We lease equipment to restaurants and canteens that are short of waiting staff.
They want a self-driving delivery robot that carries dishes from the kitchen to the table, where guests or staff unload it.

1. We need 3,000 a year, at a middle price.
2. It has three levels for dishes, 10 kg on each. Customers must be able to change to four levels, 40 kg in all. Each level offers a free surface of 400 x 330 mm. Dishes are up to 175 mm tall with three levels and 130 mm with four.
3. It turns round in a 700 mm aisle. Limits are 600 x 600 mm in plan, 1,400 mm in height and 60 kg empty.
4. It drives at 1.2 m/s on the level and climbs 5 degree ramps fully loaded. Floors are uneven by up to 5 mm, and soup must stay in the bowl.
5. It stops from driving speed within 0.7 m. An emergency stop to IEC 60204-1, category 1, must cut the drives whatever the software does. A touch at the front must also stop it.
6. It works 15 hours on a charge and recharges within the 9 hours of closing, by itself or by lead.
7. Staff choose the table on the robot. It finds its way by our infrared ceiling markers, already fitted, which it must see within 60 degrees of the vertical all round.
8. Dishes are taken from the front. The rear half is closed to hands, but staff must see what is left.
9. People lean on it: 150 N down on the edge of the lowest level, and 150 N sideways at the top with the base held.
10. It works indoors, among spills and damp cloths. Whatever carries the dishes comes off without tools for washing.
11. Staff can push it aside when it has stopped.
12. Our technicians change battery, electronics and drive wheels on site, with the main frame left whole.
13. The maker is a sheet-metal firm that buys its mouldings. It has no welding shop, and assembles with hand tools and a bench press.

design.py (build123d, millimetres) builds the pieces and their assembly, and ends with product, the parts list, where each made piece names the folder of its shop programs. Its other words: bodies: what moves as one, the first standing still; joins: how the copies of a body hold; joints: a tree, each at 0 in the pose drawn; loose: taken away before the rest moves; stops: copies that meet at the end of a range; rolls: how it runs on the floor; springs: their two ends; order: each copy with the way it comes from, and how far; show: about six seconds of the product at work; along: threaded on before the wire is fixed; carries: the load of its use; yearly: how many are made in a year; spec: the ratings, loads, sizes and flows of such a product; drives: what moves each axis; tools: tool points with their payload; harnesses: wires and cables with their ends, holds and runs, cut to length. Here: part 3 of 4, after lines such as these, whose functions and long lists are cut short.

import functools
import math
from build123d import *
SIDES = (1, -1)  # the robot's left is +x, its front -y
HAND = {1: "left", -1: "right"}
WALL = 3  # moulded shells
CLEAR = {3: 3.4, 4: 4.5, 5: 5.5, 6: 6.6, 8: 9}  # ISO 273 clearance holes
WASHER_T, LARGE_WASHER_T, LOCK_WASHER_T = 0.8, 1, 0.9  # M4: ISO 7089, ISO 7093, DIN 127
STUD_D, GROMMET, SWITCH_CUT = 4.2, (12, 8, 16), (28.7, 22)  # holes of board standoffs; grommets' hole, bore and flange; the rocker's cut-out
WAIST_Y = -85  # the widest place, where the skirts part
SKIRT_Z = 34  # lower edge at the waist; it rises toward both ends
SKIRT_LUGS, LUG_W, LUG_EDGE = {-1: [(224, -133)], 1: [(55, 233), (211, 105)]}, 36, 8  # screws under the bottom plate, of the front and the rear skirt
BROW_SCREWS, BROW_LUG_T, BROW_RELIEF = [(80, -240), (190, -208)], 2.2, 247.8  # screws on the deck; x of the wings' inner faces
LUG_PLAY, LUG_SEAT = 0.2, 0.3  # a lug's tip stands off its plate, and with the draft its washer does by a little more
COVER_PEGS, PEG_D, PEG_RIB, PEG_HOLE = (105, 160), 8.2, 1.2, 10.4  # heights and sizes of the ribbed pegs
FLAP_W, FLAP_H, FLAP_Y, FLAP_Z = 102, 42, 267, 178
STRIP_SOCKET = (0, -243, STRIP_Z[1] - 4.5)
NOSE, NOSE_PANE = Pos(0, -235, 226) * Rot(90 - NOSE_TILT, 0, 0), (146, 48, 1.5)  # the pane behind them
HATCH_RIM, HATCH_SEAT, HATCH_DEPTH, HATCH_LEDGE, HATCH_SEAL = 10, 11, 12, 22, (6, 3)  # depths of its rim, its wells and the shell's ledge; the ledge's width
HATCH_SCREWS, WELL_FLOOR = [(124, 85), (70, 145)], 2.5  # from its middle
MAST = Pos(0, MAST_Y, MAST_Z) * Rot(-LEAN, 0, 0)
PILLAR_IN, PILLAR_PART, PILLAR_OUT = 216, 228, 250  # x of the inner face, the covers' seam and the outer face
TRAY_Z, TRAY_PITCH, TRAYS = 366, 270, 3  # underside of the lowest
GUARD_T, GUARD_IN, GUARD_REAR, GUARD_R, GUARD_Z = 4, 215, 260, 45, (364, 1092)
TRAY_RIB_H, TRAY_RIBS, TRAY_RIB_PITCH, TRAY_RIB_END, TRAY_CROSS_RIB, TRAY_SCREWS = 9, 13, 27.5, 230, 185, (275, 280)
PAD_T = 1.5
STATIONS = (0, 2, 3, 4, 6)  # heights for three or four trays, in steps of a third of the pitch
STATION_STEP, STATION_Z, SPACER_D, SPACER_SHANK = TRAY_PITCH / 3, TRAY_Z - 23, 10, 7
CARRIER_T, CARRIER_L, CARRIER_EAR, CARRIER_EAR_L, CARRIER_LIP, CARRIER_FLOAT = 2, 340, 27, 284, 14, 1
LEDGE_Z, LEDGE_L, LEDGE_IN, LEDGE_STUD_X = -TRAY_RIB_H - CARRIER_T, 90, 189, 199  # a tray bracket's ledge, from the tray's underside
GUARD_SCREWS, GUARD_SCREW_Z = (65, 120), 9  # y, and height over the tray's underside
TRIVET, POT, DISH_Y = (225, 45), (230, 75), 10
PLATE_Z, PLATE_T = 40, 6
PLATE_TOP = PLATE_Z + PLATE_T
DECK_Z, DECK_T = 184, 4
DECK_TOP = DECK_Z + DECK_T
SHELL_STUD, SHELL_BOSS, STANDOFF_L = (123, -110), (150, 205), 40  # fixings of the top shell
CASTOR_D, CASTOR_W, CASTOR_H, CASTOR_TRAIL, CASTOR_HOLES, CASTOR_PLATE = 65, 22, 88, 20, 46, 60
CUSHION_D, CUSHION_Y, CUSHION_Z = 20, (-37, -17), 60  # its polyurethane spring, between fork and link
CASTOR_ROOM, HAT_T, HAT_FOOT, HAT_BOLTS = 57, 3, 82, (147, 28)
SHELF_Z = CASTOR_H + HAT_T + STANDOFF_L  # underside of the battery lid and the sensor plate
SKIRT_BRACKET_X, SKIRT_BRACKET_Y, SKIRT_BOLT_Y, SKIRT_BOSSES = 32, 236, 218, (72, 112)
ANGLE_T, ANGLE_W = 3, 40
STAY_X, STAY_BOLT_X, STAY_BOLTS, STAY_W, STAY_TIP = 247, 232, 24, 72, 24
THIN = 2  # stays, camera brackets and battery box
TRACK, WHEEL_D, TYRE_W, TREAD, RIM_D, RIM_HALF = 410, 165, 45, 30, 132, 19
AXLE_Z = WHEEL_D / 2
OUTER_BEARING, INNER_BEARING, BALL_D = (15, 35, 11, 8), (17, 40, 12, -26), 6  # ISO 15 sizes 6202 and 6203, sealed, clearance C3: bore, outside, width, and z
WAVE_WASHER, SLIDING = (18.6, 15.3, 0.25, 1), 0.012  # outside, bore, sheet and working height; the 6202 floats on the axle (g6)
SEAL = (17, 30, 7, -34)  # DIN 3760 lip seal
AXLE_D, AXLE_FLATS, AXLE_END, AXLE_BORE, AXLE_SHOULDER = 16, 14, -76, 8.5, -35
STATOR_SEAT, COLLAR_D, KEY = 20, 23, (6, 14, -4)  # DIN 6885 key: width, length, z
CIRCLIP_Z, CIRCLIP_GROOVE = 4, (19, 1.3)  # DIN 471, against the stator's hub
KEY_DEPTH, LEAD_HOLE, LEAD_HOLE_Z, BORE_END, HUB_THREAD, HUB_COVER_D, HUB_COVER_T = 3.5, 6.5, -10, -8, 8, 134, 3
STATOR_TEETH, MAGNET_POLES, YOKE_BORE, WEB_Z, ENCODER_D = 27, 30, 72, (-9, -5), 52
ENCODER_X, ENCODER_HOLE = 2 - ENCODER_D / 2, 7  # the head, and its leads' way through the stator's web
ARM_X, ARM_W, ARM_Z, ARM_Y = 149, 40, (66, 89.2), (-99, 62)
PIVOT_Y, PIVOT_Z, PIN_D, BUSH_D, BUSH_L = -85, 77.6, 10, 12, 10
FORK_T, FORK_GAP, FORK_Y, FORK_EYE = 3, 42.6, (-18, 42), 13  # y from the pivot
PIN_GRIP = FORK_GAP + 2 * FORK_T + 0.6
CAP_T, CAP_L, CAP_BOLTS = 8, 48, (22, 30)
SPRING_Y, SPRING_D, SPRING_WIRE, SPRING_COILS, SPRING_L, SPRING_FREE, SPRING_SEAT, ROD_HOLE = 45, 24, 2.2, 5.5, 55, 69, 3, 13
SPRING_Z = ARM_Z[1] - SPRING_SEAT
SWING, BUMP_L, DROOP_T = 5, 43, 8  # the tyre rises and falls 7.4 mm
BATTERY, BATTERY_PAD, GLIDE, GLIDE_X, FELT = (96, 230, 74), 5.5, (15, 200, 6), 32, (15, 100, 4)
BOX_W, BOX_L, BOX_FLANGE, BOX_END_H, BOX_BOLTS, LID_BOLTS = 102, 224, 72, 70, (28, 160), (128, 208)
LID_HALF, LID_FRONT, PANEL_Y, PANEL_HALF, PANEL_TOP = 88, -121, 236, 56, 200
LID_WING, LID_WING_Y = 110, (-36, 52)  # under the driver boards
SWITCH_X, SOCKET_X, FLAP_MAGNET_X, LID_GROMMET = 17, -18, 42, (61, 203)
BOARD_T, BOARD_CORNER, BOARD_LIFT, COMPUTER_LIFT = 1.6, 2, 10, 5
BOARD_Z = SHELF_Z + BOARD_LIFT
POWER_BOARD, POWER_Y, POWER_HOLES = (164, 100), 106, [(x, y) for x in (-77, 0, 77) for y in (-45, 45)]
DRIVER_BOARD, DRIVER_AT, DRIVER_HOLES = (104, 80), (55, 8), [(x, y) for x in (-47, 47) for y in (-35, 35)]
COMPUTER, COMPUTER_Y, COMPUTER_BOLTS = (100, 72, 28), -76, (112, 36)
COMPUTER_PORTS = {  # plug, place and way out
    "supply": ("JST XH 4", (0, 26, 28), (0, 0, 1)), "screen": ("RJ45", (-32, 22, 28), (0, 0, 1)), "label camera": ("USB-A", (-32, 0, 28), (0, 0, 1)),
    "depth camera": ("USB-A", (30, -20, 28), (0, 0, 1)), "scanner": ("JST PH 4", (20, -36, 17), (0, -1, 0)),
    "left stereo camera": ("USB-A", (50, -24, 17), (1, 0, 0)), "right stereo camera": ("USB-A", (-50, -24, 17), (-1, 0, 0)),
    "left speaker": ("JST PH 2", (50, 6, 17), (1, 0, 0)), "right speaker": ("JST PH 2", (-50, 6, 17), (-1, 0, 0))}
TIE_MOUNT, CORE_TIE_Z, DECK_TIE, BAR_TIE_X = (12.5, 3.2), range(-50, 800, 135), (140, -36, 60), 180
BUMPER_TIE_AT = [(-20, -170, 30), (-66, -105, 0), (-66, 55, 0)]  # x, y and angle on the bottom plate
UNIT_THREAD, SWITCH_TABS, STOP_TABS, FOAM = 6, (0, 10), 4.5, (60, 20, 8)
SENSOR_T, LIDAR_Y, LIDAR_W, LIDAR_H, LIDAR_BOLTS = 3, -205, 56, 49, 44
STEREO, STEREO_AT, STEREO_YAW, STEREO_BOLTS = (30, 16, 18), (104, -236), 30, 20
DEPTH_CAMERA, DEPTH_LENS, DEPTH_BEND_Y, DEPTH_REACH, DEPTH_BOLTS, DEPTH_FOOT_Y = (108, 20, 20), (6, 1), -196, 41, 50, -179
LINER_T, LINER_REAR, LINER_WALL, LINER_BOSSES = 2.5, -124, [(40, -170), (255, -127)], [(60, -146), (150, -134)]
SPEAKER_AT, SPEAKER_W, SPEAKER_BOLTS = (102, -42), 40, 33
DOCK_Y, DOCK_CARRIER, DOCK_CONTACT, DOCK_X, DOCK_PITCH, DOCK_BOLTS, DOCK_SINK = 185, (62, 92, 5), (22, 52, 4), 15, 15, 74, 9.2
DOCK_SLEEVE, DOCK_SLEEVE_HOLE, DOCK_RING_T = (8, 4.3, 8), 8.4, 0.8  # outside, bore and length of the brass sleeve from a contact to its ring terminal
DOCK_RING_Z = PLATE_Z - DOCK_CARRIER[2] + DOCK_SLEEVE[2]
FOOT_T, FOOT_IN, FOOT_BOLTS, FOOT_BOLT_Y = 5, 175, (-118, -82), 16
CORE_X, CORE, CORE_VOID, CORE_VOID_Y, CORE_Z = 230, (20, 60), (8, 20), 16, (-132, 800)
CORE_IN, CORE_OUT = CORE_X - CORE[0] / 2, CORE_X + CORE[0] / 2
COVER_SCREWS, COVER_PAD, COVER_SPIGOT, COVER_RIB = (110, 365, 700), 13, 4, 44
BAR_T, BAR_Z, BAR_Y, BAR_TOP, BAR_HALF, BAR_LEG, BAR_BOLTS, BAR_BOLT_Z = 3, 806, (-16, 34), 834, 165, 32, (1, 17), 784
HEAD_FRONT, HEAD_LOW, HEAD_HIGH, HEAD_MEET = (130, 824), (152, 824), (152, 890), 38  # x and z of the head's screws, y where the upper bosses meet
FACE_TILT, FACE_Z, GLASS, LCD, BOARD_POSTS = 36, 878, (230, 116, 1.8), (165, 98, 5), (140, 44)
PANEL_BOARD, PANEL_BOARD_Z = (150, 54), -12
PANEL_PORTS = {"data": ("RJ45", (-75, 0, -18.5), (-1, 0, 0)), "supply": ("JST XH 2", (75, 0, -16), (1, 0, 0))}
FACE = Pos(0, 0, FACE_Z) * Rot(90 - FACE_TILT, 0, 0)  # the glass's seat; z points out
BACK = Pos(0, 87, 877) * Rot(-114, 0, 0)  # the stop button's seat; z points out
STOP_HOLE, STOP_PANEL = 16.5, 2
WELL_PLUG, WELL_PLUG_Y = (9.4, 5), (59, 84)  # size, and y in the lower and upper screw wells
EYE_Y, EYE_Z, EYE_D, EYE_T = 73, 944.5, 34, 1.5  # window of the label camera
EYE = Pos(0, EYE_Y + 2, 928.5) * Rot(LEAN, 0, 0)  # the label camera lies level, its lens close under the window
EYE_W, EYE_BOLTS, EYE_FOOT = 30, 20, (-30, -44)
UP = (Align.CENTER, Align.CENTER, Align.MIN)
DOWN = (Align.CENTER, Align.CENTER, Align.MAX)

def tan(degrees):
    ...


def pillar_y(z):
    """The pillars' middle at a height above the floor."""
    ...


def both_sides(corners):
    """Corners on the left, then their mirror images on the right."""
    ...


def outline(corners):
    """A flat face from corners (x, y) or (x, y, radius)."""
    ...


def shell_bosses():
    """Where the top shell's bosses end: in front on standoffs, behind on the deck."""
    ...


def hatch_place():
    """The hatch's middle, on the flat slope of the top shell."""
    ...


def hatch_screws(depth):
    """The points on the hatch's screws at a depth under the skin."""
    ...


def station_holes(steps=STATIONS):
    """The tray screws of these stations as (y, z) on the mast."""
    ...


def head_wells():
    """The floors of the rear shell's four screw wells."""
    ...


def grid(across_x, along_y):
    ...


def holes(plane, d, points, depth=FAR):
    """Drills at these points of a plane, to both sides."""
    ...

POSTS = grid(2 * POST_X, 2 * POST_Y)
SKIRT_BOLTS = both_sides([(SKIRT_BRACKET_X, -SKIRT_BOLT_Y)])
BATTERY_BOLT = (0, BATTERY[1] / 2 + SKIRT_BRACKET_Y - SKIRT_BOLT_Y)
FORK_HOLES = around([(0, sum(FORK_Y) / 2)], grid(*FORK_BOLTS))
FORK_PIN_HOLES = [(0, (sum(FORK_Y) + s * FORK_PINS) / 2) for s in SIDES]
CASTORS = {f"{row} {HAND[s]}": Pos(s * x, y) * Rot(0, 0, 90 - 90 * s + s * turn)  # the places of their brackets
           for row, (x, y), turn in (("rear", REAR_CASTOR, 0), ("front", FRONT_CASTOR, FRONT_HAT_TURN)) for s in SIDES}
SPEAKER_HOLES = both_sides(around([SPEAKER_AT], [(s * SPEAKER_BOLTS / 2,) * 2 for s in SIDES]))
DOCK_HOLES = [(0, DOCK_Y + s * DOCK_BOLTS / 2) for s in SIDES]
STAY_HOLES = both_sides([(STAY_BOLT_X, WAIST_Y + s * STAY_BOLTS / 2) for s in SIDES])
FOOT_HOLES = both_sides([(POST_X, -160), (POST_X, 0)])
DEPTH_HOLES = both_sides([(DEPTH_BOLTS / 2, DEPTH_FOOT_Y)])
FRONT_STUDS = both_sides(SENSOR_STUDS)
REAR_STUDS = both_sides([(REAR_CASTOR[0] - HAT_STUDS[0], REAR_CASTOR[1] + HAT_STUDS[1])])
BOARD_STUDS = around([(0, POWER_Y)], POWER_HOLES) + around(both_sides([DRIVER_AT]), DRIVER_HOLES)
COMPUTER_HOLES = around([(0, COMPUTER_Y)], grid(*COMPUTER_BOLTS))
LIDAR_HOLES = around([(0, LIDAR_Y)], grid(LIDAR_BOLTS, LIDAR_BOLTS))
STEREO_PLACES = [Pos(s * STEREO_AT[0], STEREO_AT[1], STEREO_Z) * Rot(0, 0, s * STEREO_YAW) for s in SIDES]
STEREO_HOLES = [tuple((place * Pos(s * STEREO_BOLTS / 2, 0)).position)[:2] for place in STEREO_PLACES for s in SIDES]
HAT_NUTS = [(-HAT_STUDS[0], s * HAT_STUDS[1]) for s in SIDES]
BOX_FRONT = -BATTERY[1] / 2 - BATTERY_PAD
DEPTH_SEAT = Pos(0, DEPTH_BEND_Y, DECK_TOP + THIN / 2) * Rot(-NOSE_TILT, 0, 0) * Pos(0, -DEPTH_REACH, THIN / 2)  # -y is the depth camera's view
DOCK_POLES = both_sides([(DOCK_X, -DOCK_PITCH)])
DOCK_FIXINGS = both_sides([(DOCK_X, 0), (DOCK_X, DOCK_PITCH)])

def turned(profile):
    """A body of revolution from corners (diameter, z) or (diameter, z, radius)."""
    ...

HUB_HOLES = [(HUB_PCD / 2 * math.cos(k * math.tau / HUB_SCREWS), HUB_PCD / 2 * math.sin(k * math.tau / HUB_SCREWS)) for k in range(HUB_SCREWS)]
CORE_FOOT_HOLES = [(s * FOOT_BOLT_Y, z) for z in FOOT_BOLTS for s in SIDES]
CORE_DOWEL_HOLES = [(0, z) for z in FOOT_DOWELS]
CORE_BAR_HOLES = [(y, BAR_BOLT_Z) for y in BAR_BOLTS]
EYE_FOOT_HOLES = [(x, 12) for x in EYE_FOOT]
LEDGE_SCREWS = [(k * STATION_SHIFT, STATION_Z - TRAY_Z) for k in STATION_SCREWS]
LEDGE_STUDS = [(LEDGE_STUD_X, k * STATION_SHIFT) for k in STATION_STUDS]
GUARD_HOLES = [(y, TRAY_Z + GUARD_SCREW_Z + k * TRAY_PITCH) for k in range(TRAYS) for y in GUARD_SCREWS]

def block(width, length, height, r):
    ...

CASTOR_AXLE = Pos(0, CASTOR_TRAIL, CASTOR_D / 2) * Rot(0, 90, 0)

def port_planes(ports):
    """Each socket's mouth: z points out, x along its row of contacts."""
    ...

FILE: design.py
def make_switch_housing():
    with BuildPart() as housing:
        add(block(31, 25, 2.2, 1))
        Box(SWITCH_CUT[0] - 0.3, SWITCH_CUT[1] - 0.3, 17, align=DOWN)
        with BuildSketch(Plane.XZ):  # snap wedges
            add(outline(both_sides([(14, -THIN), (14.9, -3.4), (14, -11)])))
        extrude(amount=5, both=True)
        Box(26.2, 20.3, 11, mode=Mode.SUBTRACT)
        add(holes(Plane.XZ, 1.3, [(0, 1.1)], 10.6), mode=Mode.SUBTRACT)
        with Locations([(x, 0, -17) for x in SWITCH_TABS]):
            Box(0.8, 6.3, 9, align=DOWN)
    return housing.part


def make_switch_rocker():
    with BuildPart() as rocker:
        with BuildSketch(Plane.XZ):
            add(outline([(0, 1.4), *both_sides([(12.4, 3.2), (12.6, -2)])]))
        extrude(amount=10, both=True)
        add(holes(Plane.XZ, 1.2, [(0, 0)], 10.5))
    return rocker.part


def make_charge_socket():
    with BuildPart() as socket:
        add(turned([(0, -7.5), (16, -7.5), (16, -2.5), (19, -2.5), (19, 0), (16, 0), (16, 11.5), (13.2, 11.5), (13.2, 1), (0, 1)]))
        with Locations([(s * 3.8, 0, -12) for s in SIDES]):
            Cylinder(1, 21, align=UP)
    return socket.part


def make_stop_body():
    return turned([(0, -9.5), (16, -9.5), (16, 0), (20, 0), (20, 5, 1.2), (13.4, 5), (13.4, 0), (0, 0)])


def make_stop_head():
    return turned([(0, 4.1), (13.1, 4.1), (13.1, 13), (30, 13, 1.5), (30, 27, 7), (0, 27)])


def make_stop_contacts():
    with BuildPart() as contacts:
        with Locations((0, 0, -28)):
            add(block(18, 18, 18.5, 2))
            with GridLocations(0, STOP_TABS, 1, 4):
                Box(2.8, 0.5, 6, align=DOWN)
    return contacts.part


def make_trivet():
    with BuildPart() as trivet:
        add(block(TRIVET[0], *TRIVET, 12))
        with Locations((0, 0, TRIVET[1])):
            Hole(POT[0] / 2 - 10, 10)
    return trivet.part


def make_pot():
    d, h = POT
    return turned([(0, 0), (d - 40, 0, 15), (d, h - 20, 40), (d, h), (d - 16, h), (d / 2, h + 20, 120), (30, h + 24), (44, h + 40, 4), (0, h + 40)])

# ---------------------------------------------------------------- plan of assembly

PLACES, BODIES, JOINS = {}, {"frame": []}, []
HERE, FLIP = Location(), Rot(180, 0, 0)
ABOVE, BELOW, AHEAD, BEHIND = (0, 0, 1), (0, 0, -1), (0, -1, 0), (0, 1, 0)


def point(frame, *at):
    return [round(v, 3) for v in (frame * Pos(*at)).position]


def heading(frame, way):
    return [round(v, 6) for v in (frame * Pos(*way)).position - frame.position]


def newest(piece):
    return f"{piece}-{len(PLACES[piece])}"


def put(piece, *places, way=ABOVE, travel=40, body="frame", **joins):
    """Steps that fit copies of a piece, from a way in its own frame, joined as named to the newest copies of other pieces."""
    steps = {}
    for place in places:
        PLACES.setdefault(piece, []).append(place)
        BODIES.setdefault(body, []).append(newest(piece))
        JOINS.extend([newest(piece), newest(other), kind] for kind, other in joins.items())
        steps.setdefault(tuple(heading(place, way)), []).append(newest(piece))
    return [{"put": names, "from": side, "travel": travel} for side, names in steps.items()]


def together(steps):
    return [{**steps[0], "put": [name for step in steps for name in step["put"]]}]


def group(name, steps, way=ABOVE, travel=200):
    return [{"group": name, "steps": steps}, {"put": ["@" + name], "from": way, "travel": travel}]


def led_in(steps, *path):
    """The last of these steps comes by several straight moves, given from its place outward."""
    return [*steps[:-1], {"put": steps[-1]["put"], "path": path}]


def facing(way, points, frame=HERE):
    """Places at these points of a frame, with their z along way."""
    return [frame * Plane(at, z_dir=way).location for at in points]


def on(z, points, frame=HERE):
    return [frame * Pos(x, y, z) for x, y in points]


def under(z, points, frame=HERE):
    return [place * FLIP for place in on(z, points, frame)]


HUBS = {s: Rot(0, 0, 90 - 90 * s) * Pos(TRACK / 2, 0, AXLE_Z) * Rot(0, 90, 0) for s in SIDES}
DRIVERS = {s: Pos(s * DRIVER_AT[0], DRIVER_AT[1], BOARD_Z) * Rot(0, 0, 90 - 90 * s) for s in SIDES}
COMPUTER_PLACE, BATTERY_Z = Pos(0, COMPUTER_Y, SHELF_Z + COMPUTER_LIFT), PLATE_TOP + THIN + GLIDE[2]
SWITCH, SOCKET = (Pos(x, y, FLAP_Z) * Rot(-90, 0, 0) for x, y in ((SWITCH_X, PANEL_Y), (SOCKET_X, PANEL_Y - THIN)))
CORE_TIES = {s: [MAST * Pos(s * CORE_X, CORE[1] / 2, z) * Rot(-90, 0, 0) for z in CORE_TIE_Z] for s in SIDES}
DECK_TIES = {s: Pos(s * DECK_TIE[0], DECK_TIE[1], DECK_TOP) * Rot(0, 0, s * DECK_TIE[2]) for s in SIDES}
BAR_TIE = MAST * Pos(BAR_TIE_X, sum(BAR_Y) / 2, BAR_Z + BAR_T) * Rot(0, 0, -80)
MOTOR_TIES = {s: Pos(s * (BOX_W / 2 + THIN), DRIVER_AT[1], (PLATE_TOP + SHELF_Z) / 2) * Rot(90, s * 90, 0) for s in SIDES}
BUMPER_TIES = [Pos(x, y, PLATE_TOP) * Rot(0, 0, angle) for x, y, angle in BUMPER_TIE_AT]


def castor_steps(name):
    hat, bolts = CASTORS[name], grid(CASTOR_HOLES, CASTOR_HOLES)
    at = Pos(hat.position)
    steps = put("Castor bracket", hat) + put("Clinch nut M6", *on(CASTOR_H + HAT_T, bolts, hat), press="Castor bracket")
    if name.startswith("rear"):  # for the battery lid's standoffs
        steps += put("Clinch nut M4", *under(CASTOR_H, HAT_NUTS, hat), press="Castor bracket")
    steps += together([
        *put("Castor plate", hat, way=BELOW, travel=100),
        *put("Castor fork", at, body=f"{name} fork"),
        *put("Castor spring", *facing(BEHIND, [(0, CUSHION_Y[0], CUSHION_Z)], at), body=f"{name} fork"),
        *put("Castor link", at, body=f"{name} link"),
        *put("Castor wheel", at * CASTOR_AXLE, body=f"{name} castor")])
    swivelling, swing = [newest(f"Castor {part}") for part in ("fork", "spring", "link", "wheel")], CASTOR_HOLES / 2
    for place in under(CASTOR_H - 2.5, bolts, hat):
        [step], x = put("Screw M6x10", place, travel=90), (place.position - hat.position).X
        if abs(x) < swing - 1:  # under a front bracket, the fork is swung aside for two of the screws
            step["aside"] = {copy: (round(x - math.copysign(swing, x), 1), 0, 0) for copy in swivelling}
        steps.append(step)
    return group(f"{name} castor unit", steps) + put("Screw M6x10", *on(PLATE_TOP + HAT_T, grid(*HAT_BOLTS), hat))


def hub_steps(s):
    hub, arm, wheel, outward = HUBS[s], f"{HAND[s]} arm", f"{HAND[s]} wheel", (s, 0, 0)
    steps = put("Axle", hub, body=arm) + put("Key", hub * Pos(STATOR_SEAT / 2 - KEY_DEPTH, 0, KEY[2]) * Rot(0, 90, 0), body=arm)
    steps += together(put("Stator", hub, body=arm, press="Axle") + put("Windings", hub, body=arm))
    steps += put("Circlip", hub * Pos(0, 0, CIRCLIP_Z) * Rot(0, 0, -90), body=arm, snap="Axle")
    steps += put("Encoder head", hub * Pos(ENCODER_X, 0, WEB_Z[0]) * FLIP, body=arm, glue="Stator")
    steps += put("Wave washer", hub * Pos(0, 0, OUTER_BEARING[3] - WAVE_WASHER[3]), body=arm)
    inboard, outboard = (hub * Pos(0, 0, size[3]) for size in (INNER_BEARING, OUTER_BEARING))
    cover = put("Hub cover", hub, body=wheel)
    cover += together(put("Bearing 6203 outer ring", inboard, body=wheel, press="Hub cover") + put("Bearing 6203 inner ring", inboard, body=arm, press="Axle"))
    cover += put("Encoder ring", hub * Pos(0, 0, sum(INNER_BEARING[2:])), body=wheel, glue="Hub cover")
    steps += group(f"{HAND[s]} hub cover", cover, (-s, 0, 0), 90)  # a sleeve presses on the inner ring, through the seal's empty seat
    steps += put("Shaft seal", hub * Pos(0, 0, SEAL[3]), way=BELOW, travel=60, body=wheel, press="Hub cover")
    drum = put("Hub drum", hub, body=wheel) + put("Tyre", hub, travel=60, body=wheel, overmould="Hub drum")
    drum += together(put("Bearing 6202 outer ring", outboard, way=BELOW, travel=60, body=wheel, press="Hub drum") + put("Bearing 6202 inner ring", outboard, body=arm))
    drum += put("Magnet ring", hub, way=BELOW, body=wheel, glue="Hub drum")
    steps += group(f"{HAND[s]} rotor", drum, outward, 80)
    # the cover's flange is set in liquid gasket, which isn't drawn
    steps += put("Cable seal", hub * Pos(0, 0, AXLE_END), way=BELOW, body=arm, press="Axle")
    return steps + put("Screw M3x10", *under(-RIM_HALF - HUB_COVER_T, HUB_HOLES, hub), body=wheel)


def drive_steps(s):
    at, arm, cap = Pos(s * ARM_X, 0, 0), f"{HAND[s]} arm", AXLE_Z + AXLE_FLATS / 2
    fork, rod, top = at * Pos(0, PIVOT_Y), at * Pos(0, SPRING_Y), SPRING_Z + SPRING_L
    [pin] = facing((s, 0, 0), [(-s * (FORK_GAP / 2 + FORK_T), 0, PIVOT_Z)], fork)  # it goes in from inboard, clear of the tyre
    swinging = [
        *put("Swing arm", at, body=arm),
        *put("Bush", *[facing((k, 0, 0), [(k * ARM_W / 2, PIVOT_Y, PIVOT_Z)], at)[0] for k in SIDES], body=arm, press="Swing arm"),
        *group(f"{HAND[s]} hub motor", hub_steps(s)),
        *put("Axle cap", at * Pos(0, 0, cap), body=arm),
        *put("Cap screw M6x25", *on(cap + CAP_T, grid(*CAP_BOLTS), at), body=arm)]
    return [
        *put("Spring pin", *on(PLATE_Z, FORK_PIN_HOLES, fork), press="Bottom plate"),
        *put("Pivot fork", fork),
        *put("Screw M6x10", *on(PLATE_TOP + FORK_T, FORK_HOLES, fork)),
        *put("Droop stop", rod * Pos(0, 0, PLATE_TOP), glue="Bottom plate"),
        *group(f"{HAND[s]} drive unit", swinging),
        *put("Pivot pin", pin, way=BELOW, travel=60),
        *put("E-clip", pin * Pos(0, 0, PIN_GRIP + 0.05), way=(-1, 0, 0), travel=15),
        *put("Spring", rod * Pos(0, 0, SPRING_Z)),
        *group(f"{HAND[s]} spring rod", put("Spring rod", rod * Pos(0, 0, top + 2)) + put("Spring washer", rod * Pos(0, 0, top), way=BELOW, travel=120)
               + put("Bump stop", rod * Pos(0, 0, top - BUMP_L), way=BELOW, travel=120, press="Spring rod")),
        *put("Thin nut M8", rod * Pos(0, 0, PLATE_Z) * FLIP)]


def dock_steps():
    """Each pole's screw clamps contact, sleeve and ring terminal, metal on metal; two more screws, at 0.8 N m under large washers, hold the contact to the acetal."""
    at, low, terminal = Pos(0, DOCK_Y), PLATE_Z - DOCK_CARRIER[2], DOCK_RING_Z + DOCK_RING_T
    steps = [
        *put("Dock carrier", at * Pos(0, 0, low)),
        *put("Dock contact", *under(low, both_sides([(DOCK_X, 0)]), at)),
        *put("Countersunk screw M4x20", *under(low - DOCK_CONTACT[2], DOCK_POLES + DOCK_FIXINGS, at)),
        *put("Large washer M4", *on(PLATE_Z, DOCK_FIXINGS, at)),
        *put("Lock nut M4", *on(PLATE_Z + LARGE_WASHER_T, DOCK_FIXINGS, at)),
        *put("Contact sleeve", *on(low, DOCK_POLES, at)),
        *put("Lock washer M4", *on(terminal, DOCK_POLES, at)),
        *put("Nut M4", *on(terminal + LOCK_WASHER_T, DOCK_POLES, at))]
    return group("dock contacts", steps, BELOW, 30) + put("Screw M4x10", *under(low, DOCK_HOLES), travel=25)


def battery_box_steps():
    box = [
        *put("Battery box", HERE),
        *put("Clinch nut M4", *under(SHELF_Z - THIN, grid(*LID_BOLTS)), *on(PLATE_TOP + THIN, grid(*BOX_BOLTS)), press="Battery box"),
        *put("Tie mount", *MOTOR_TIES.values(), glue="Battery box"),
        *put("Glide strip", *on(PLATE_TOP + THIN, both_sides([(GLIDE_X, 0)])), glue="Battery box"),
        *put("Felt strip", *[Pos(s * BOX_W / 2, 0, BATTERY_Z + BATTERY[2] / 2) * Rot(0, -90 * s, 0) for s in SIDES], glue="Battery box"),
        *put("Foam pad", Pos(0, BOX_FRONT, BATTERY_Z + BATTERY[2] / 2) * Rot(-90, 0, 0), glue="Battery box")]
    return group("battery box", box) + put("Screw M4x10", *under(PLATE_Z, grid(*BOX_BOLTS)), travel=25)


def bracket_steps(at, way):
    steps = put("Angle bracket", at) + put("Clinch nut M4", at * Pos(0, SKIRT_BOLT_Y, PLATE_TOP + ANGLE_T), press="Angle bracket")
    return group(newest("Angle bracket").lower(), steps, way)


def battery_steps():
    at = Pos(0, BATTERY[1] / 2 + SKIRT_BRACKET_Y) * Rot(0, 0, 180)
    return [
        *put("Battery", Pos(0, 0, BATTERY_Z), way=BEHIND, travel=380),
        *led_in(bracket_steps(at, BEHIND), (0, 0, 8), (0, 140, 0)),
        *put("Screw M4x12", *under(PLATE_Z, [BATTERY_BOLT]), travel=25)]

def electronics_steps():
    top = SHELF_Z + THIN
    lid = [
        *put("Battery lid", HERE),
        *put("Board standoff", *on(SHELF_Z, BOARD_STUDS), way=BELOW, press="Battery lid"),
        *put("Computer standoff", *on(SHELF_Z, COMPUTER_HOLES), way=BELOW, press="Battery lid"),
        *put("Felt strip", *under(SHELF_Z, both_sides([(GLIDE_X, 0)])), glue="Battery lid"),
        *put("Grommet", Pos(*LID_GROMMET, SHELF_Z)),
        *together(put("Switch housing", SWITCH, snap="Battery lid") + put("Switch rocker", SWITCH * Pos(0, 0, 1.1) * Rot(0, -8, 0), body="rocker")),
        *put("Charge socket", SOCKET, way=BELOW),
        *put("Charge socket nut", SOCKET * Pos(0, 0, THIN))]
    sensors = [
        *put("Sensor plate", Pos(0, 0, SHELF_Z)),
        *put("Laser scanner", Pos(0, LIDAR_Y, SHELF_Z + SENSOR_T)),
        *put("Stereo camera", *[place * Pos(0, 0, -STEREO[2] / 2) for place in STEREO_PLACES], way=BELOW),
        *put("Screw M3x8", *under(SHELF_Z, LIDAR_HOLES), *on(SHELF_Z + SENSOR_T, STEREO_HOLES))]
    return [
        *put("Speaker", *on(PLATE_TOP, both_sides([SPEAKER_AT]))),
        *put("Screw M3x8", *on(PLATE_TOP + 2, SPEAKER_HOLES)),
        *put("Tie mount", *BUMPER_TIES, travel=60, glue="Bottom plate"),
        *put("Hexagon standoff", *on(CASTOR_H + HAT_T, REAR_STUDS)),
        *put("Long standoff", *on(PLATE_TOP, FRONT_STUDS)),
        *group("electronics", lid),
        *group("sensors", sensors),
        *put("Screw M4x8", *on(top, grid(*LID_BOLTS) + REAR_STUDS), *on(SHELF_Z + SENSOR_T, FRONT_STUDS)),
        *put("Power board", Pos(0, POWER_Y, BOARD_Z)),
        *put("Driver board", *DRIVERS.values()),
        *put("Computer", COMPUTER_PLACE),
        *put("Screw M3x6", *on(BOARD_Z + BOARD_T, BOARD_STUDS)),
        *put("Screw M3x8", *on(SHELF_Z + COMPUTER_LIFT + 4, COMPUTER_HOLES))]


def deck_steps():
    steps = put("Deck", Pos(0, 0, DECK_Z)) + put("Slot liner", HERE, way=BELOW) + put("Tapping screw 3.5x13", *on(DECK_TOP, both_sides(LINER_BOSSES)))
    for s in SIDES:
        at = Pos(0, WAIST_Y) * Rot(0, 0, 90 - 90 * s)
        stay = put("Side stay", at) + put("Clinch nut M4", *under(DECK_Z - THIN, [(STAY_BOLT_X, k * STAY_BOLTS / 2) for k in SIDES], at), press="Side stay")
        stay += put("Grommet", *facing((1, 0, 0), [(STAY_X - THIN, 0, z) for z in COVER_PEGS], at))
        steps += group(f"{HAND[s]} side stay", stay, BELOW, 40)
    eye = put("Depth camera bracket", HERE) + put("Depth camera", DEPTH_SEAT) + put("Screw M3x6", *under(-THIN, both_sides([(DEPTH_BOLTS / 2, 0)]), DEPTH_SEAT))
    steps += put("Screw M4x10", *on(DECK_TOP, STAY_HOLES)) + group("depth camera", eye) + put("Screw M4x8", *on(DECK_TOP + THIN, DEPTH_HOLES))
    return group("deck", steps + put("Tie mount", *DECK_TIES.values(), glue="Deck"))


def pillar_steps(s):
    dowels = facing((s, 0, 0), [(s * (CORE_IN - FOOT_T), y, z) for y, z in CORE_DOWEL_HOLES], MAST)
    core = put("Pillar core", MAST * Pos(s * CORE_X, 0)) + put("Dowel", *dowels, way=BELOW, press="Pillar core")
    return [
        *put(f"{HAND[s].title()} pillar foot", HERE),
        *put("Cap screw M8x20", *on(DECK_TOP + FOOT_T, [at for at in POSTS if at[0] * s > 0])),
        *put("Screw M4x10", *on(DECK_TOP + FOOT_T, [at for at in FOOT_HOLES if at[0] * s > 0])),
        *group(f"{HAND[s]} core", core, (s, 0, 0), 40),
        *put("Cap screw M6x25", *facing((-s, 0, 0), [(s * (CORE_IN - FOOT_T), y, z) for y, z in CORE_FOOT_HOLES], MAST)),
        *put("Tie mount", *CORE_TIES[s], glue="Pillar core")]


def lug_steps(name, screw, places):
    """Screws with their washers."""
    steps = []
    for k, place in enumerate(places, 1):
        pair = put(screw, place * Pos(0, 0, WASHER_T)) + put("Washer M4", place, way=BELOW, travel=20)
        steps += group(f"{name} screw {k}", pair, heading(place, ABOVE), 20)
    return steps


def skirt_steps():
    front = put("Front skirt", HERE)
    for s in SIDES:
        at = Rot(0, 0, 180) * Pos(s * SKIRT_BRACKET_X, 0)
        front += bracket_steps(at, BEHIND)
        front += put("Tapping screw 3.5x13", *facing(AHEAD, [(0, SKIRT_BRACKET_Y - ANGLE_T, z) for z in SKIRT_BOSSES], at))
    front += put("Contact strip", HERE, way=AHEAD, travel=150, glue="Front skirt") + put("Bumper", HERE, way=AHEAD, travel=200, glue="Front skirt")  # primer and tape
    return [
        *group("front skirt", front, AHEAD, 380),
        *put("Screw M4x12", *under(PLATE_Z, SKIRT_BOLTS), travel=25),
        *lug_steps("front skirt", "Screw M4x10", under(PLATE_Z - WALL - LUG_SEAT, both_sides(SKIRT_LUGS[-1]))),
        *put("Brow", HERE, way=AHEAD, travel=200),
        *lug_steps("brow", "Screw M4x8", on(DECK_TOP + BROW_LUG_T + LUG_SEAT, both_sides(BROW_SCREWS))),
        *put("Rear skirt", HERE, way=BEHIND, travel=380),
        *lug_steps("rear skirt", "Screw M4x10", [Pos(x, y, SKIRT_Z + (y - CLEAR[4] / 2 - WAIST_Y) * tan(0.6)) * FLIP for x, y in both_sides(SKIRT_LUGS[1])])]


def top_shell_steps():
    # the knurled inserts are pressed in hot
    steps = put("Top shell", HERE) + put("Insert M4", *facing(BELOW, shell_bosses()), press="Top shell") + put("Hexagon standoff", *facing(BELOW, shell_bosses()[:2]))
    steps += put("Insert M4", *facing(ABOVE, hatch_screws(HATCH_SEAT)), press="Top shell") + put("Hatch seal", Pos(0, 0, -HATCH_DEPTH) * hatch_place(), glue="Top shell")
    steps += put("Nose pane", NOSE, way=BELOW, glue="Top shell")
    steps = led_in(group("top shell", steps), (0, 0, 7), [1100 * v for v in heading(MAST, ABOVE)])
    steps += put("Screw M4x10", *under(DECK_Z, both_sides([SHELL_STUD, SHELL_BOSS])), travel=160)
    for k, s in enumerate(SIDES):
        cover = f"{HAND[s].title()} round cover"
        steps += put(cover, HERE, way=(s, 0, 0))
        JOINS.extend([newest(cover), f"Grommet-{2 * k + n}", "press"] for n in (2, 3))
    place = Pos(0, FLAP_Y, FLAP_Z) * Rot(90, 0, 0)
    flap = put("Flap", place, body="flap") + put("Magnet", *on(FLAP_Y - PANEL_Y - 3, both_sides([(FLAP_MAGNET_X, 0)]), place), body="flap", glue="Flap")
    return steps + group("flap with magnets", flap, BEHIND, 60)


def hatch_steps():
    return [
        *led_in(put("Hatch", HERE), (0, 0, 25), (0, 420, 0)),
        *put("Screw M4x10", *facing(ABOVE, hatch_screws(HATCH_SEAT - WELL_FLOOR)), travel=25),
        *put("Well plug", *facing(ABOVE, hatch_screws(0.5)), travel=15, press="Hatch")]


def head_steps():
    face, back, eye = MAST * FACE, MAST * BACK, MAST * EYE
    label = put("Label camera bracket", MAST) + put("Label camera", eye, way=(1, 0, 0))
    label += put("Screw M3x6", *facing((-1, 0, 0), [(-EYE_W / 2 - THIN, s * EYE_BOLTS / 2, 0) for s in SIDES], eye))
    front = put("Front head shell", MAST) + together(
        put("Touch glass", face, way=heading(FACE.inverse(), AHEAD), travel=80, glue="Front head shell") + put("Display", face, glue="Touch glass"))
    front += put("Panel board", face, way=BELOW, travel=70) + put("Screw M3x6", *under(PANEL_BOARD_Z, grid(*BOARD_POSTS), face))
    rear = [
        *put("Rear head shell", MAST),
        *together(put("Stop button body", back) + put("Stop button head", back, body="stop button")),
        *put("Stop button nut", back * Pos(0, 0, -STOP_PANEL - 4), way=BELOW),
        *put("Stop button contacts", back, way=BELOW)]
    wells = [(x, y + WELL_FLOOR, z) for x, y, z in head_wells()]
    nuts = under(BAR_Z, EYE_FOOT_HOLES, MAST) + facing(AHEAD, [(x, BAR_Y[1] - BAR_T, z) for x, z in both_sides([HEAD_LOW])], MAST)
    plugs = [(s * x, y, z) for (x, z), y in zip((HEAD_LOW, HEAD_HIGH), WELL_PLUG_Y) for s in SIDES]
    return [
        *group("crossbar", put("Crossbar", MAST) + put("Clinch nut M4", *nuts, travel=20, press="Crossbar") + put("Tie mount", BAR_TIE, glue="Crossbar"), heading(MAST, ABOVE), 60),
        *put("Screw M5x10", *[place for s in SIDES for place in facing((s, 0, 0), [(s * (CORE_OUT + BAR_T), y, z) for y, z in CORE_BAR_HOLES], MAST)]),
        *group("label camera", label, heading(MAST, ABOVE)),
        *put("Screw M4x8", *on(BAR_Z + BAR_T + THIN, EYE_FOOT_HOLES, MAST)),
        *group("screen", front, heading(MAST, AHEAD)),
        *put("Tapping screw 3.5x13", *facing(BEHIND, [(x, BAR_Y[0] + BAR_T, z) for x, z in both_sides([HEAD_FRONT])], MAST), travel=70),
        *group("back of the head", rear, heading(MAST, BEHIND)),
        *put("Screw M4x8", *facing(BEHIND, wells[:2], MAST), travel=70),
        *put("Tapping screw 3.5x13", *facing(BEHIND, wells[2:], MAST), travel=80),
        *put("Well plug", *facing(BEHIND, plugs, MAST), press="Rear head shell"),
        *put("Camera window", MAST * Pos(0, EYE_Y, EYE_Z), glue="Rear head shell")]


def pillar_cover_steps(s):
    inner, inward_ = f"{HAND[s].title()} inner pillar cover", (-s, 0, 0)
    return [
        *put("Outer pillar cover", MAST * Rot(0, 0, 90 - 90 * s), way=(1, 0, 0)),
        *put(inner, MAST, way=inward_),
        *put("Tapping screw 3.5x30", *facing(inward_, [(s * PILLAR_IN, 0, z) for z in COVER_SCREWS], MAST)),
        *put("Hole plug", *facing(inward_, [(s * PILLAR_IN, y, z) for y, z in station_holes(STATIONS[1::2])], MAST), snap=inner)]


def tray_steps(k):
    at, steps, studs = Pos(0, 0, TRAY_Z + k * TRAY_PITCH), [], []
    for s in SIDES:
        side = at * Pos(0, pillar_y(STATION_Z + k * TRAY_PITCH)) * Rot(0, 0, 90 - 90 * s)
        bracket = put("Tray bracket", side) + put("Clinch stud M5", *on(LEDGE_Z - ANGLE_T, LEDGE_STUDS, side), way=BELOW, press="Tray bracket")
        bracket += put("Spacer", *facing((-1, 0, 0), [(CORE_IN, *hole) for hole in LEDGE_SCREWS], side), way=BELOW, press="Tray bracket")
        steps += group(f"{HAND[s]} tray bracket {k + 1}", bracket, (-s, 0, 0), 40)
        steps += put("Screw M5x16", *facing((-1, 0, 0), [(GUARD_IN - ANGLE_T, *hole) for hole in LEDGE_SCREWS], side))
        studs += on(-TRAY_RIB_H, LEDGE_STUDS, side)
    nuts = [place for s in SIDES for place in facing((-s, 0, 0), [(s * (GUARD_IN - CARRIER_T), y, GUARD_SCREW_Z) for y in GUARD_SCREWS], at)]
    carrier = put("Tray carrier", at) + put("Clinch nut M4", *nuts, press="Tray carrier")
    for place in under(LEDGE_Z, grid(*TRAY_SCREWS), at):
        carrier += together(put("Screw retainer", place, press="Tray carrier") + put("Thumb screw", place))
    return [
        *steps,
        *led_in(group(f"carrier {k + 1}", carrier), (0, 0, 25), (0, 400, 0)),
        *put("Flange nut M5", *studs),
        *group(f"tray {k + 1}", put("Tray", at) + put("Insert M4", *under(-TRAY_RIB_H, grid(*TRAY_SCREWS), at), press="Tray"), travel=40),
        *put("Tray pad", at * Pos(0, 0, WALL), rests="Tray")]


def guard_steps():
    washers = [place for s in SIDES for place in facing((s, 0, 0), [(s * (GUARD_IN + GUARD_T), y, z) for y, z in GUARD_HOLES])]
    guard = put("Guard", HERE) + put("Guard roof", Pos(0, 0, GUARD_Z[1]), glue="Guard")
    return group("guard", guard, BEHIND, 350) + put("Nylon washer", *washers) + put("Screw M4x10", *[place * Pos(0, 0, WASHER_T) for place in washers])


def dish_steps(k):
    at = Pos(0, DISH_Y, TRAY_Z + k * TRAY_PITCH + WALL + PAD_T)
    steps = put("Trivet", at) + put("Pot", at * Pos(0, 0, TRIVET[1] - 10), rests="Trivet")
    JOINS.append([newest("Trivet"), f"Tray pad-{k + 1}", "rests"])
    return [{"put": step["put"], "path": [(0, 0, 40), (0, -450, 0)]} for step in steps]


def each(steps, items):
    return [step for item in items for step in steps(item)]


# Screws in metal threads of hubs, suspension, castors, posts and mast get medium threadlocker; the axle caps take 3 N m, the tray brackets' screws 5.5.
# Service, with the robot on its castors, and chassis and mast left whole:
#   trays              four thumb screws from below, which stay in the carrier
#   front skirt        pull off the round covers, undo two screws from below and slacken two, and it slides off forward
#   rear skirt         pull off the round covers, slacken four screws from below until its tongue drops clear, spread its ends by 4 mm and slide it off
#   battery            rear skirt off, its plug out, one screw for its bracket, and it slides out rearward
#   boards, computer   lowest tray and its carrier out, eight screws under the plugs in the hatch, and it slides out rearward; all their plugs and screws lie under it
#   wheels             both skirts and the hatch off, two plugs out, the axle cap off with an angled key; lift the axle from its slot, 15 rearward and out to the side
#   head               four screws under the plugs in its back
ORDER = [
    *put("Bottom plate", Pos(0, 0, PLATE_Z)),
    *each(castor_steps, CASTORS),
    *each(drive_steps, SIDES),
    *dock_steps(),
    *battery_box_steps(),
    *electronics_steps(),
    *put("Post", *on(PLATE_TOP, POSTS)),
    *put("Cap screw M8x20", *under(PLATE_Z, POSTS), travel=25),
    *deck_steps(),
    *each(pillar_steps, SIDES),
    *battery_steps(),
    *skirt_steps(),
    *top_shell_steps(),
    *hatch_steps(),
    *head_steps(),
    *each(pillar_cover_steps, SIDES),
    *each(tray_steps, range(TRAYS)),
    *guard_steps(),
    *each(dish_steps, (1, 2))]

# ---------------------------------------------------------------- wiring
# Rails
#   BAT, FUSED, +48V   battery, 48 V 12 Ah, through the 10 A fuse and the main switch; 7 A at full power, 16 A for a second
#   DRIVE              48 V, 2 x 3 A, from the transistor switch on the power board to both driver boards; a brake resistor holds it under 58 V
#   +12V_PC            converter on the power board, 1.7 A behind a 3 A fuse: computer, which gives 5 V to the scanner and the four cameras
#   +12V, +12V_HEAD    second converter, 0.9 A: 3.3 V logic and, behind a 1.5 A fuse, the touch panel
#   LOGIC              48 V, 0.1 A, behind a 0.5 A fuse, on through every stop: the drivers' controllers, CAN, Hall sensors and encoders
#   STOP_A, STOP_B     12 V, 30 mA, behind a 0.5 A fuse: the stop loop, whose two relays hold that switch on and both bridges enabled. When it opens, the drivers
#                      brake at 1.2 m/s2, for 1 s and 0.6 m at most; after 1.3 to 2.6 s the relays drop, past all firmware (IEC 60204-1, stop category 1)
#   SOCKET, DOCK       54.6 V 3 A from the charger, through diodes and a 5 A fuse; the controller senses both
# Loads and inputs
#   hub motors         a driver board each, 3 A rated and 7.5 A peak; phases, Hall sensors and encoder through the hollow axle
#   stop button        one contact in each side of the stop loop, on a cable of its own up the left pillar; the controller senses both sides
#   contact strip      to the power board, which opens the stop loop when it is pressed, cut or unplugged; the controller can bridge it for 4 s to back off.
#                      Scanner and cameras slow the robot to 0.1 m/s near anything; from there it stops in 6 of the bumper's 8 mm
#   brakes             with the bridges off, a relay on each driver board joins the phases through resistors: 87 N from full speed, and the robot can be pushed aside.
#                      A second one shorts them, on a slope or about 2 s after the power fails. Neither holds at rest: with 30 kg on 5 degrees it rolls at 0.2 m/s
#   panel and label camera go down the right pillar to the computer; scanner, stereo and depth cameras and speakers plug into it

CAN_NETS, HEAD_NETS, PHASES, BUMPER_NETS = ("GND", "CANH", "CANL"), ("+12V_HEAD", "GND"), ("U", "V", "W"), ("BUMP", "GND")
STOP_NETS, RUN_NETS = ("STOP_FEED", "STOP_A", "STOP_B", "GND"), ("RUN_ORDER", "RUN")
HALL_NETS, ENCODER_NETS = ("+5V", "GND", "HALL_A", "HALL_B", "HALL_C"), ("+5V", "GND", "ENC_A", "ENC_B")
COLOURS = {"GND": "black", "CANH": "yellow", "CANL": "green", "U": "yellow", "V": "green", "W": "blue", "STOP_A": "orange", "STOP_B": "brown",
           "HALL_A": "yellow", "HALL_B": "green", "HALL_C": "blue", "ENC_A": "white", "ENC_B": "grey", "SPK-": "black"}
BOARDS_IN, DECK_ON, CORES_ON = "Computer-1", "@deck", f"Tie mount-{PLACES['Tie mount'].index(BAR_TIE)}"


def end(copy, by, frame, at, out, row=None, **more):
    return {"on": copy, "by": by, "at": point(frame, *at), "out": heading(frame, out), **({"row": heading(frame, row)} if row else {}), **more}


def port(name, copy="Computer-1", frame=COMPUTER_PLACE, ports=COMPUTER_PORTS):
    return end(copy, ports[name][0], frame * port_planes(ports)[name].location, (0, 0, 0), ABOVE, (1, 0, 0), keyed="by a coloured sleeve")


def panel_port(name):
    return {**port(name, "Panel board-1", MAST * FACE, PANEL_PORTS), "after": "@screen"}


def header(ref, board="Power board-1", **more):
    return {"board": board, "ref": ref, "keyed": "by a coloured sleeve", **more}


def tie(place, lift):
    return {"tie": f"Tie mount-{PLACES['Tie mount'].index(place) + 1}", "at": point(place, 0, 0, TIE_MOUNT[1] + lift), "along": heading(place, BEHIND)}


def wires(nets, gauge, amps, a="a", b="b", first=(1, 1)):
    return [[net, f"{a}.{first[0] + k}", f"{b}.{first[1] + k}", f"{gauge} {COLOURS.get(net, 'red')}", amps] for k, net in enumerate(nets)]


def lead(name, a, b, way, after=BOARDS_IN, cover=None, **contents):
    return {"name": name, "after": after, "ends": {"a": a, "b": b}, "runs": [{"via": ["a", *way, "b"], **({"cover": cover} if cover else {})}], **contents}


def cable(kind, d, amps, a="a", b="b"):
    return {"kind": kind, "d": d, "from": a, "to": b, "amps": amps}


def motor_harness(k, s):
    hub, board, y, round_lid = HUBS[s], f"Driver board-{k}", DRIVER_AT[1], s * (LID_WING + 7)
    return {
        "name": f"{HAND[s].title()} motor", "after": f"Encoder head-{k}",
        "ends": {"motor": end(f"Stator-{k}", "lead", hub, (-YOKE_BORE / 2, 0, 1), (1, 0, 0), BEHIND, pitch=1.2),
                 "encoder": end(f"Encoder head-{k}", "lead", hub, (ENCODER_X, 0, WEB_Z[0]), ABOVE, BEHIND, pitch=1),
                 "phases": header("J3", board, fitted_in_place=True, after=BOARDS_IN), "sensors": header("J4", board, fitted_in_place=True, after=BOARDS_IN)},
        "holds": {"seal": {"by": f"Cable seal-{k}", "at": point(hub, 0, 0, AXLE_END + 4), "along": (1, 0, 0), "after": f"Cable seal-{k}"},
                  "box": {**tie(MOTOR_TIES[s], 2.7), "after": "@battery box"},
                  "web": {"by": "glue", "on": f"Stator-{k}", "at": point(hub, -15, 0, WEB_Z[1] + 3.2), "along": ABOVE}},
        "runs": [["encoder", 13, "web"], ["motor", 23, "web", 85, point(hub, -5, 0, LEAD_HOLE_Z + 5), point(hub, 0, 0, LEAD_HOLE_Z - 5), "seal", 105, (s * 84, 6, 64), "box"],
                 {"via": ["box", 160, (round_lid, y + 5 * s, 126), (round_lid, y + 10 * s, 176), "phases"], "cover": "sleeve"},  # both pass the lid's cut edge
                 {"via": ["box", 150, (round_lid, y - 5 * s, 126), (round_lid, y - 10 * s, 166), "sensors"], "cover": "sleeve"}],
        "wires": [*wires(PHASES, "AWG20 silicone", 3, "motor", "phases"), *wires(HALL_NETS, "AWG28 silicone", 0.05, "motor", "sensors", (4, 1)),
                  *wires(ENCODER_NETS, "AWG28 silicone", 0.05, "encoder", "sensors", (1, 6))]}


def side_harnesses(k, s):
    side, board, speaker = HAND[s], f"Driver board-{k}", Pos(s * SPEAKER_AT[0], SPEAKER_AT[1], PLATE_TOP)
    return [
        motor_harness(k, s),
        lead(f"Supply of the {side} driver", header(f"J{4 + k}"), header("J1", board), [105 - 8 * s, (s * 30, 36 + 8 * s, 192)], wires=wires(("GND", "DRIVE"), "AWG16 silicone", 3)),
        lead(f"CAN and stop of the {side} driver", header(f"J{6 + k}"), header("J2", board), [85 + 12 * s, (s * 20, 36 - 8 * s, 172)], cover="twisted",
             wires=wires(["LOGIC", *CAN_NETS, *[f"{net}_{k}>{net}" for net in RUN_NETS]], "AWG24", 0.1)),
        lead(f"{side.title()} stereo camera", end(f"Stereo camera-{k}", "lead", STEREO_PLACES[k - 1], (0, STEREO[1] / 2, 0), BEHIND), port(f"{side} stereo camera"),
             [150, (s * 92, -190, 120), (s * 104, -130, 140)], cables=[cable("USB cable", 3.5, 0.2)]),
        lead(f"{side.title()} speaker", end(f"Speaker-{k}", "solder", speaker, (0, -18, 6), ABOVE, (1, 0, 0), pitch=8), port(f"{side} speaker"),
             [140, (s * 100, -66, 130)], cover="twisted", wires=wires(("SPK+", "SPK-"), "AWG24", 0.8))]


def up_the_pillar(s, lift):
    """The ties on the deck and behind a core, and the run through them."""
    holds = {"deck": tie(DECK_TIES[s], lift), **{f"core {n}": tie(place, lift) for n, place in enumerate(CORE_TIES[s], 1)}}
    run = ["deck", 143, (s * 190, -62, 218), (s * 224, -74, 262), "core 1"]
    for n, (low, high) in enumerate(zip(CORE_TIE_Z, CORE_TIE_Z[1:]), 2):
        run += [high - low, f"core {n}"]
    return holds, run


def head_supply():
    holds, run = up_the_pillar(1, 2.8)
    stop = end("Stop button contacts-1", "solder", MAST * BACK, (0, 0, -33), (1, 0, 0), BEHIND, pitch=STOP_TABS)
    cores = [[net, str(pin), str(pin), COLOURS.get(net, "red"), 0.03] for pin, net in enumerate(STOP_NETS, 1)]
    return {
        "name": "Head supply and stop", "after": CORES_ON, "ends": {"a": header("J10"), "loop": header("J11"), "panel": panel_port("supply"), "stop": stop},
        "holds": {**holds, "bar": {**tie(BAR_TIE, 2.8), "after": "@crossbar"}},
        "runs": [["a", 185, (70, 40, 210), (108, -18, 198), *run, 110, point(MAST, 228, 36, 806), "bar"], ["loop", 185, (80, 40, 210), (112, -18, 198), "deck"],
                 ["bar", 125, point(MAST, 125, 16, 850), "panel"], ["bar", 225, point(MAST, 135, 22, 845), point(MAST, 80, 50, 860), point(MAST, 45, 52, 895), "stop"]],
        "wires": wires(HEAD_NETS, "AWG24", 0.7, b="panel"), "cables": [{"kind": "4x0.14 cable", "d": 3.9, "from": "loop", "to": "stop", "cores": cores}]}


def head_data():
    holds, run = up_the_pillar(-1, 3.3)
    camera_end = end("Label camera-1", "USB-C", MAST * EYE, (-EYE_W / 2 - THIN, 0, 0), (-1, 0, 0), BEHIND, after="@label camera")
    return {
        "name": "Head data", "after": CORES_ON, "ends": {"net": port("screen"), "usb": port("label camera"), "panel": panel_port("data"), "camera": camera_end}, "holds": holds,
        "runs": [["net", 165, (-45, -44, 222), (-100, -20, 198), *run], ["usb", 180, (-45, -62, 230), (-100, -22, 204), "deck"],
                 [run[-1], 215, point(MAST, -222, 38, 825), point(MAST, -160, 22, 860), "panel"],
                 [run[-1], 300, point(MAST, -222, 44, 835), point(MAST, -150, 56, 866), point(MAST, -90, 68, 912), "camera"]],
        "cables": [cable("Cat6", 3.8, 0.1, "net", "panel"), cable("USB cable", 3.5, 0.4, "usb", "camera")]}


def dock_harness():
    """It lies low and to the left, out of the battery's way."""
    studs = {net: end(f"Countersunk screw M4x20-{n + 1}", "ring M4", Pos(*DOCK_POLES[n]), (0, DOCK_Y, DOCK_RING_Z), (0.6 * s, 0.8, 0), ABOVE) for net, n, s in (("DOCK", 0, -1), ("GND", 1, 1))}
    x, y = LID_GROMMET
    return {
        "name": "Dock contacts", "after": "@dock contacts", "ends": {**studs, "a": header("J4", fitted_in_place=True, after=BOARDS_IN)},
        "holds": {"fork": {"at": (0, y - 7, DOCK_RING_Z + 2), "along": BEHIND}, "plate": {"by": "tape", "on": "Bottom plate-1", "at": (x - 21, y, PLATE_TOP + 1.9), "along": (1, 0, 0)}},
        "runs": [*[[net, 21, "fork"] for net in studs], ["fork", 49, (DOCK_X, y + 6, PLATE_TOP + 2), "plate", 215, (x, y, 70), (x, y, SHELF_Z), (x - 8, y - 12, 165), (22, 155, 176), "a"]],
        "wires": [[net, f"a.{n}", f"{net}.1", f"AWG20 silicone {COLOURS.get(net, 'red')}", 3] for n, net in enumerate(studs, 1)]}


HARNESSES = [
    lead("Battery", end("Battery-1", "lead", Pos(0, 0, BATTERY_Z), (33, BATTERY[1] / 2, 56), BEHIND, (1, 0, 0), pitch=7), header("J1"),
         [235, (60, 145, 112), (102, 112, 128), (92, 84, 196)], "Battery-1", "braid", wires=wires(("GND", "BAT"), "AWG14 silicone", 7)),
    lead("Main switch", end("Switch housing-1", "spade 6.3", SWITCH, (sum(SWITCH_TABS) / 2, 0, -26), BELOW, (1, 0, 0), pitch=SWITCH_TABS[1]), header("J2"), [115, (50, 150, 196)],
         wires=wires(("+48V", "FUSED"), "AWG16 silicone", 7)),
    lead("Charge socket", end("Charge socket-1", "solder", SOCKET, (0, 0, -12), BELOW, (1, 0, 0), pitch=7.6), header("J3"), [95, (-16, 170, 184)],
         wires=wires(("SOCKET", "GND"), "AWG20 silicone", 3)),
    dock_harness(),
    lead("Computer", header("J9"), port("supply"), [175, (2, 10, 212)], cover="twisted", wires=wires(("+12V_PC", *CAN_NETS), "AWG22", 1.7)),
    *[harness for k, s in enumerate(SIDES, 1) for harness in side_harnesses(k, s)],
    lead("Scanner", end("Laser scanner-1", "lead", Pos(0, LIDAR_Y, SHELF_Z + SENSOR_T), (0, LIDAR_W / 2, 12), BEHIND, (1, 0, 0), pitch=1.5), port("scanner"), [72],
         wires=wires(("+5V", "GND", "TX", "RX"), "AWG26", 0.4)),
    lead("Depth camera", end("Depth camera-1", "lead", DEPTH_SEAT, (30, 4, DEPTH_CAMERA[2]), ABOVE), port("depth camera"), [175, (50, -150, 240)], DECK_ON,
         cables=[cable("USB cable", 3.5, 0.4)]),
    lead("Bumper", end("Contact strip-1", "JST XA 2", HERE, STRIP_SOCKET, BEHIND, (1, 0, 0)), header("J12"),
         [126, (0, -205, 82), "plate 1", 85, "plate 2", 165, "plate 3", 185, (-96, 76, 120), (-88, 68, 172)],
         holds={f"plate {n}": tie(place, 1.3) for n, place in enumerate(BUMPER_TIES, 1)}, wires=wires(BUMPER_NETS, "AWG26", 0.01)),
    head_supply(),
    head_data()]

# ---------------------------------------------------------------- list of pieces

PITCH = {3: 0.5, 4: 0.7, 5: 0.8, 6: 1, 8: 1.25, 16: 1}


def thread(d, start, run, male=False):
    return {"male": male, "d": d, "pitch": PITCH[d], "from": start, "to": [a + b for a, b in zip(start, run)]}


def tapped(d, points, z, depth):
    return [thread(d, (x, y, z), (0, 0, depth)) for x, y in points]


def unit(name, material, finish, grams, **more):
    return {"bought": name, "material": material, "finish": finish, "grams": grams, **more}


def placed(name, piece):
    return [place * piece for place in PLACES[name]]


def hinge(name, base, at, axis, **more):
    return {"name": name, "type": "hinge", "on": base, "moves": name, "at": at, "axis": axis, **more}


def on_castor(name, y, z):
    return point(Pos(CASTORS[name].position), 0, y, z)


CASTOR_UNIT = "spring-loaded swivel castor, top plate 60 x 60, 65 x 22 polyurethane, 60 kg, elastomer spring: 8 mm from 70 N at 30 N/mm"
THUMB_UNIT = "captive panel screw M4, knurled knob 16, spring-loaded, floating in a self-clinching retainer for an 8 hole"
MOTOR_UNIT = "frameless outer-rotor brushless motor 120 x 20, 48 V 150 W, 4 N m, 1.8 ohm between phases, Hall sensors"
ENCODER_UNIT = "magnetic ring encoder 52 mm, 4096 counts, open-collector outputs"
PANEL_UNIT = "7 inch display with bonded touch glass and board-to-board connector"
SWITCH_UNIT = "snap-in DC rocker switch 31 x 25, 1-pole, 60 V 16 A"
SOCKET_UNIT = "GX16 charging socket, 2 pins, 125 V 7 A"
STOP_UNIT = "emergency stop button for a 16 mm hole, 30 mm head, two positive-opening NC contacts with solder tabs"
MADE = [  # material, finish, pieces
    ("ABS", "white plastic", ["Top shell", "Hatch", "Left round cover", "Right round cover", "Outer pillar cover", "Left inner pillar cover", "Right inner pillar cover", "Front head shell", "Rear head shell"]),
    ("ABS", "dark grey plastic", ["Front skirt", "Brow", "Rear skirt"]),
    ("ABS", "grey plastic", ["Flap"]),
    ("ABS", "black plastic", ["Slot liner", "Tray"]),
    ("rubber EPDM", "black rubber", ["Bumper"]),
    ("rubber NR", "black rubber", ["Tyre"]),
    ("silicone", "black rubber", ["Tray pad"]),
    ("acrylic", "#5a4226 clear", ["Guard", "Guard roof"]),
    ("acrylic", "clear", ["Camera window"]),
    ("acrylic", "#181414 clear", ["Nose pane"]),
    ("acetal (POM)", "black plastic", ["Dock carrier"]),
    ("brass C260", "nickel", ["Dock contact"]),
    ("mild steel S235", "black paint", ["Bottom plate", "Deck", "Left pillar foot", "Right pillar foot", "Tray carrier", "Tray bracket"]),
    ("steel DC01", "zinc steel", ["Battery box", "Battery lid", "Sensor plate", "Depth camera bracket", "Pivot fork", "Crossbar", "Label camera bracket"]),
    ("mild steel S235", "zinc steel", ["Castor bracket", "Angle bracket", "Side stay", "Axle cap"]),
    ("free-cutting steel 11SMnPb30", "zinc steel", ["Post"]),
    ("stainless steel 303", "stainless steel", ["Pivot pin"]),
    ("steel C45", "blackened steel", ["Axle"]),
    ("spring steel", "steel", ["Spring"]),
    ("aluminium 6061-T6", "aluminium", ["Swing arm"]),
    ("aluminium 6063-T6", "aluminium", ["Pillar core"]),
    ("aluminium A380", "aluminium", ["Hub drum", "Hub cover"]),
    ("FR4", "green plastic", ["Power board", "Driver board"]),
]
BOUGHT = {
    "Screw M3x6": {"bought": "ISO7380 M3x6"},
    "Screw M3x8": {"bought": "ISO7380 M3x8"},
    "Screw M3x10": {"bought": "ISO7380 M3x10"},
    "Screw M4x8": {"bought": "ISO7380 M4x8"},
    "Screw M4x10": {"bought": "ISO7380 M4x10"},
    "Screw M4x12": {"bought": "ISO7380 M4x12"},
    "Screw M5x10": {"bought": "ISO7380 M5x10"},
    "Screw M5x16": {"bought": "ISO7380 M5x16"},
    "Screw M6x10": {"bought": "ISO7380 M6x10"},
    "Cap screw M6x25": {"bought": "ISO4762 M6x25"},
    "Cap screw M8x20": {"bought": "ISO4762 M8x20"},
    "Spring rod": {"bought": "ISO4762 M8x110"},
    "Countersunk screw M4x20": {"bought": "ISO10642 M4x20"},
    "Tapping screw 3.5x13": {"bought": "TAPPING 3.5x13"},
    "Tapping screw 3.5x30": {"bought": "TAPPING 3.5x30"},
    "Nut M4": {"bought": "ISO4032 M4"},
    "Lock nut M4": {"bought": "ISO10511 M4"},
    "Dowel": {"bought": "ISO2338 5x16"},
    "Thin nut M8": {"bought": "ISO4035 M8"},
    "Clinch nut M4": {"bought": "CLINCH M4"},
    "Clinch nut M6": {"bought": "CLINCH M6"},
    "Clinch stud M5": {"bought": "STUD M5x12"},
    "Insert M4": {"bought": "INSERT M4x8"},
    "Board standoff": {"bought": "STANDOFF M3x10"},
    "Computer standoff": {"bought": "STANDOFF M3x5"},
    "Nylon washer": {"bought": "NYLON M4"},
    "Washer M4": {"bought": "ISO7089 M4"},
    "E-clip": {"bought": "DIN6799 8"},
    "Magnet": {"bought": "MAGNET 6x3"},
    "Bearing 6202 inner ring": {"bought": "BEARING 6202"},
    "Bearing 6202 outer ring": {"bought": "BEARING 6202"},
    "Bearing 6203 inner ring": {"bought": "BEARING 6203"},
    "Bearing 6203 outer ring": {"bought": "BEARING 6203"},
    **{name: unit(f"male-female hexagon spacer M4 x {length}, stud 8, nickel-plated brass", "brass", "nickel", grams, threads=[thread(4, (0, 0, 0), (0, 0, -8), male=True), thread(4, (0, 0, length), (0, 0, -10))])
       for name, length, grams in (("Hexagon standoff", STANDOFF_L, 14), ("Long standoff", SHELF_Z - PLATE_TOP, 30))},

    "Flange nut M5": unit("serrated flange nut M5, class 8, zinc plated, DIN 6923", "steel", "zinc steel", 1.8, threads=tapped(5, [(0, 0)], 0, 5)),
    "Thumb screw": unit(THUMB_UNIT, "stainless steel 303", "stainless steel", 10, threads=[thread(4, (0, 0, 0), (0, 0, -8), male=True)]),
    "Screw retainer": unit(THUMB_UNIT, "steel", "nickel", 3.5),
    "Large washer M4": unit("large or penny washer ISO7093 M4, 12 x 1, zinc steel", "steel", "zinc steel", 0.8),
    "Lock washer M4": unit("spring lock washer M4, DIN 127 B, 4.1 x 7.6 x 0.9", "spring steel", "zinc steel", 0.19),
    "Contact sleeve": unit("round spacer M4 x 8, bore 4.3, outside 8, nickel-plated brass", "brass", "nickel", 2.4),
    "Spring pin": unit("slotted spring pin ISO 8752 3 x 10, heavy duty, 6.32 kN", "spring steel", "blackened steel", 0.33, flexible=True),
    "Wave washer": unit("wave spring washer 18.6 x 15.3 x 0.25, 25 N", "spring steel", "blackened steel", 0.17, flexible=True),
    "Spring washer": unit("large or penny washer ISO7093 M8, 24 x 2, zinc steel", "steel", "zinc steel", 6),
    "Spacer": unit("press-in round spacer, bore 5.1, outside 10, 5 long, knurled shank for a 7 hole in 3 mm sheet", "steel", "zinc steel", 2.6),
    "Key": unit("parallel key DIN6885 A 6 x 6 x 14, steel C45", "steel", "steel", 3.6),
    "Circlip": unit("shaft circlip DIN 471 20 x 1.2, groove 19 x 1.3", "spring steel", "blackened steel", 1.3),
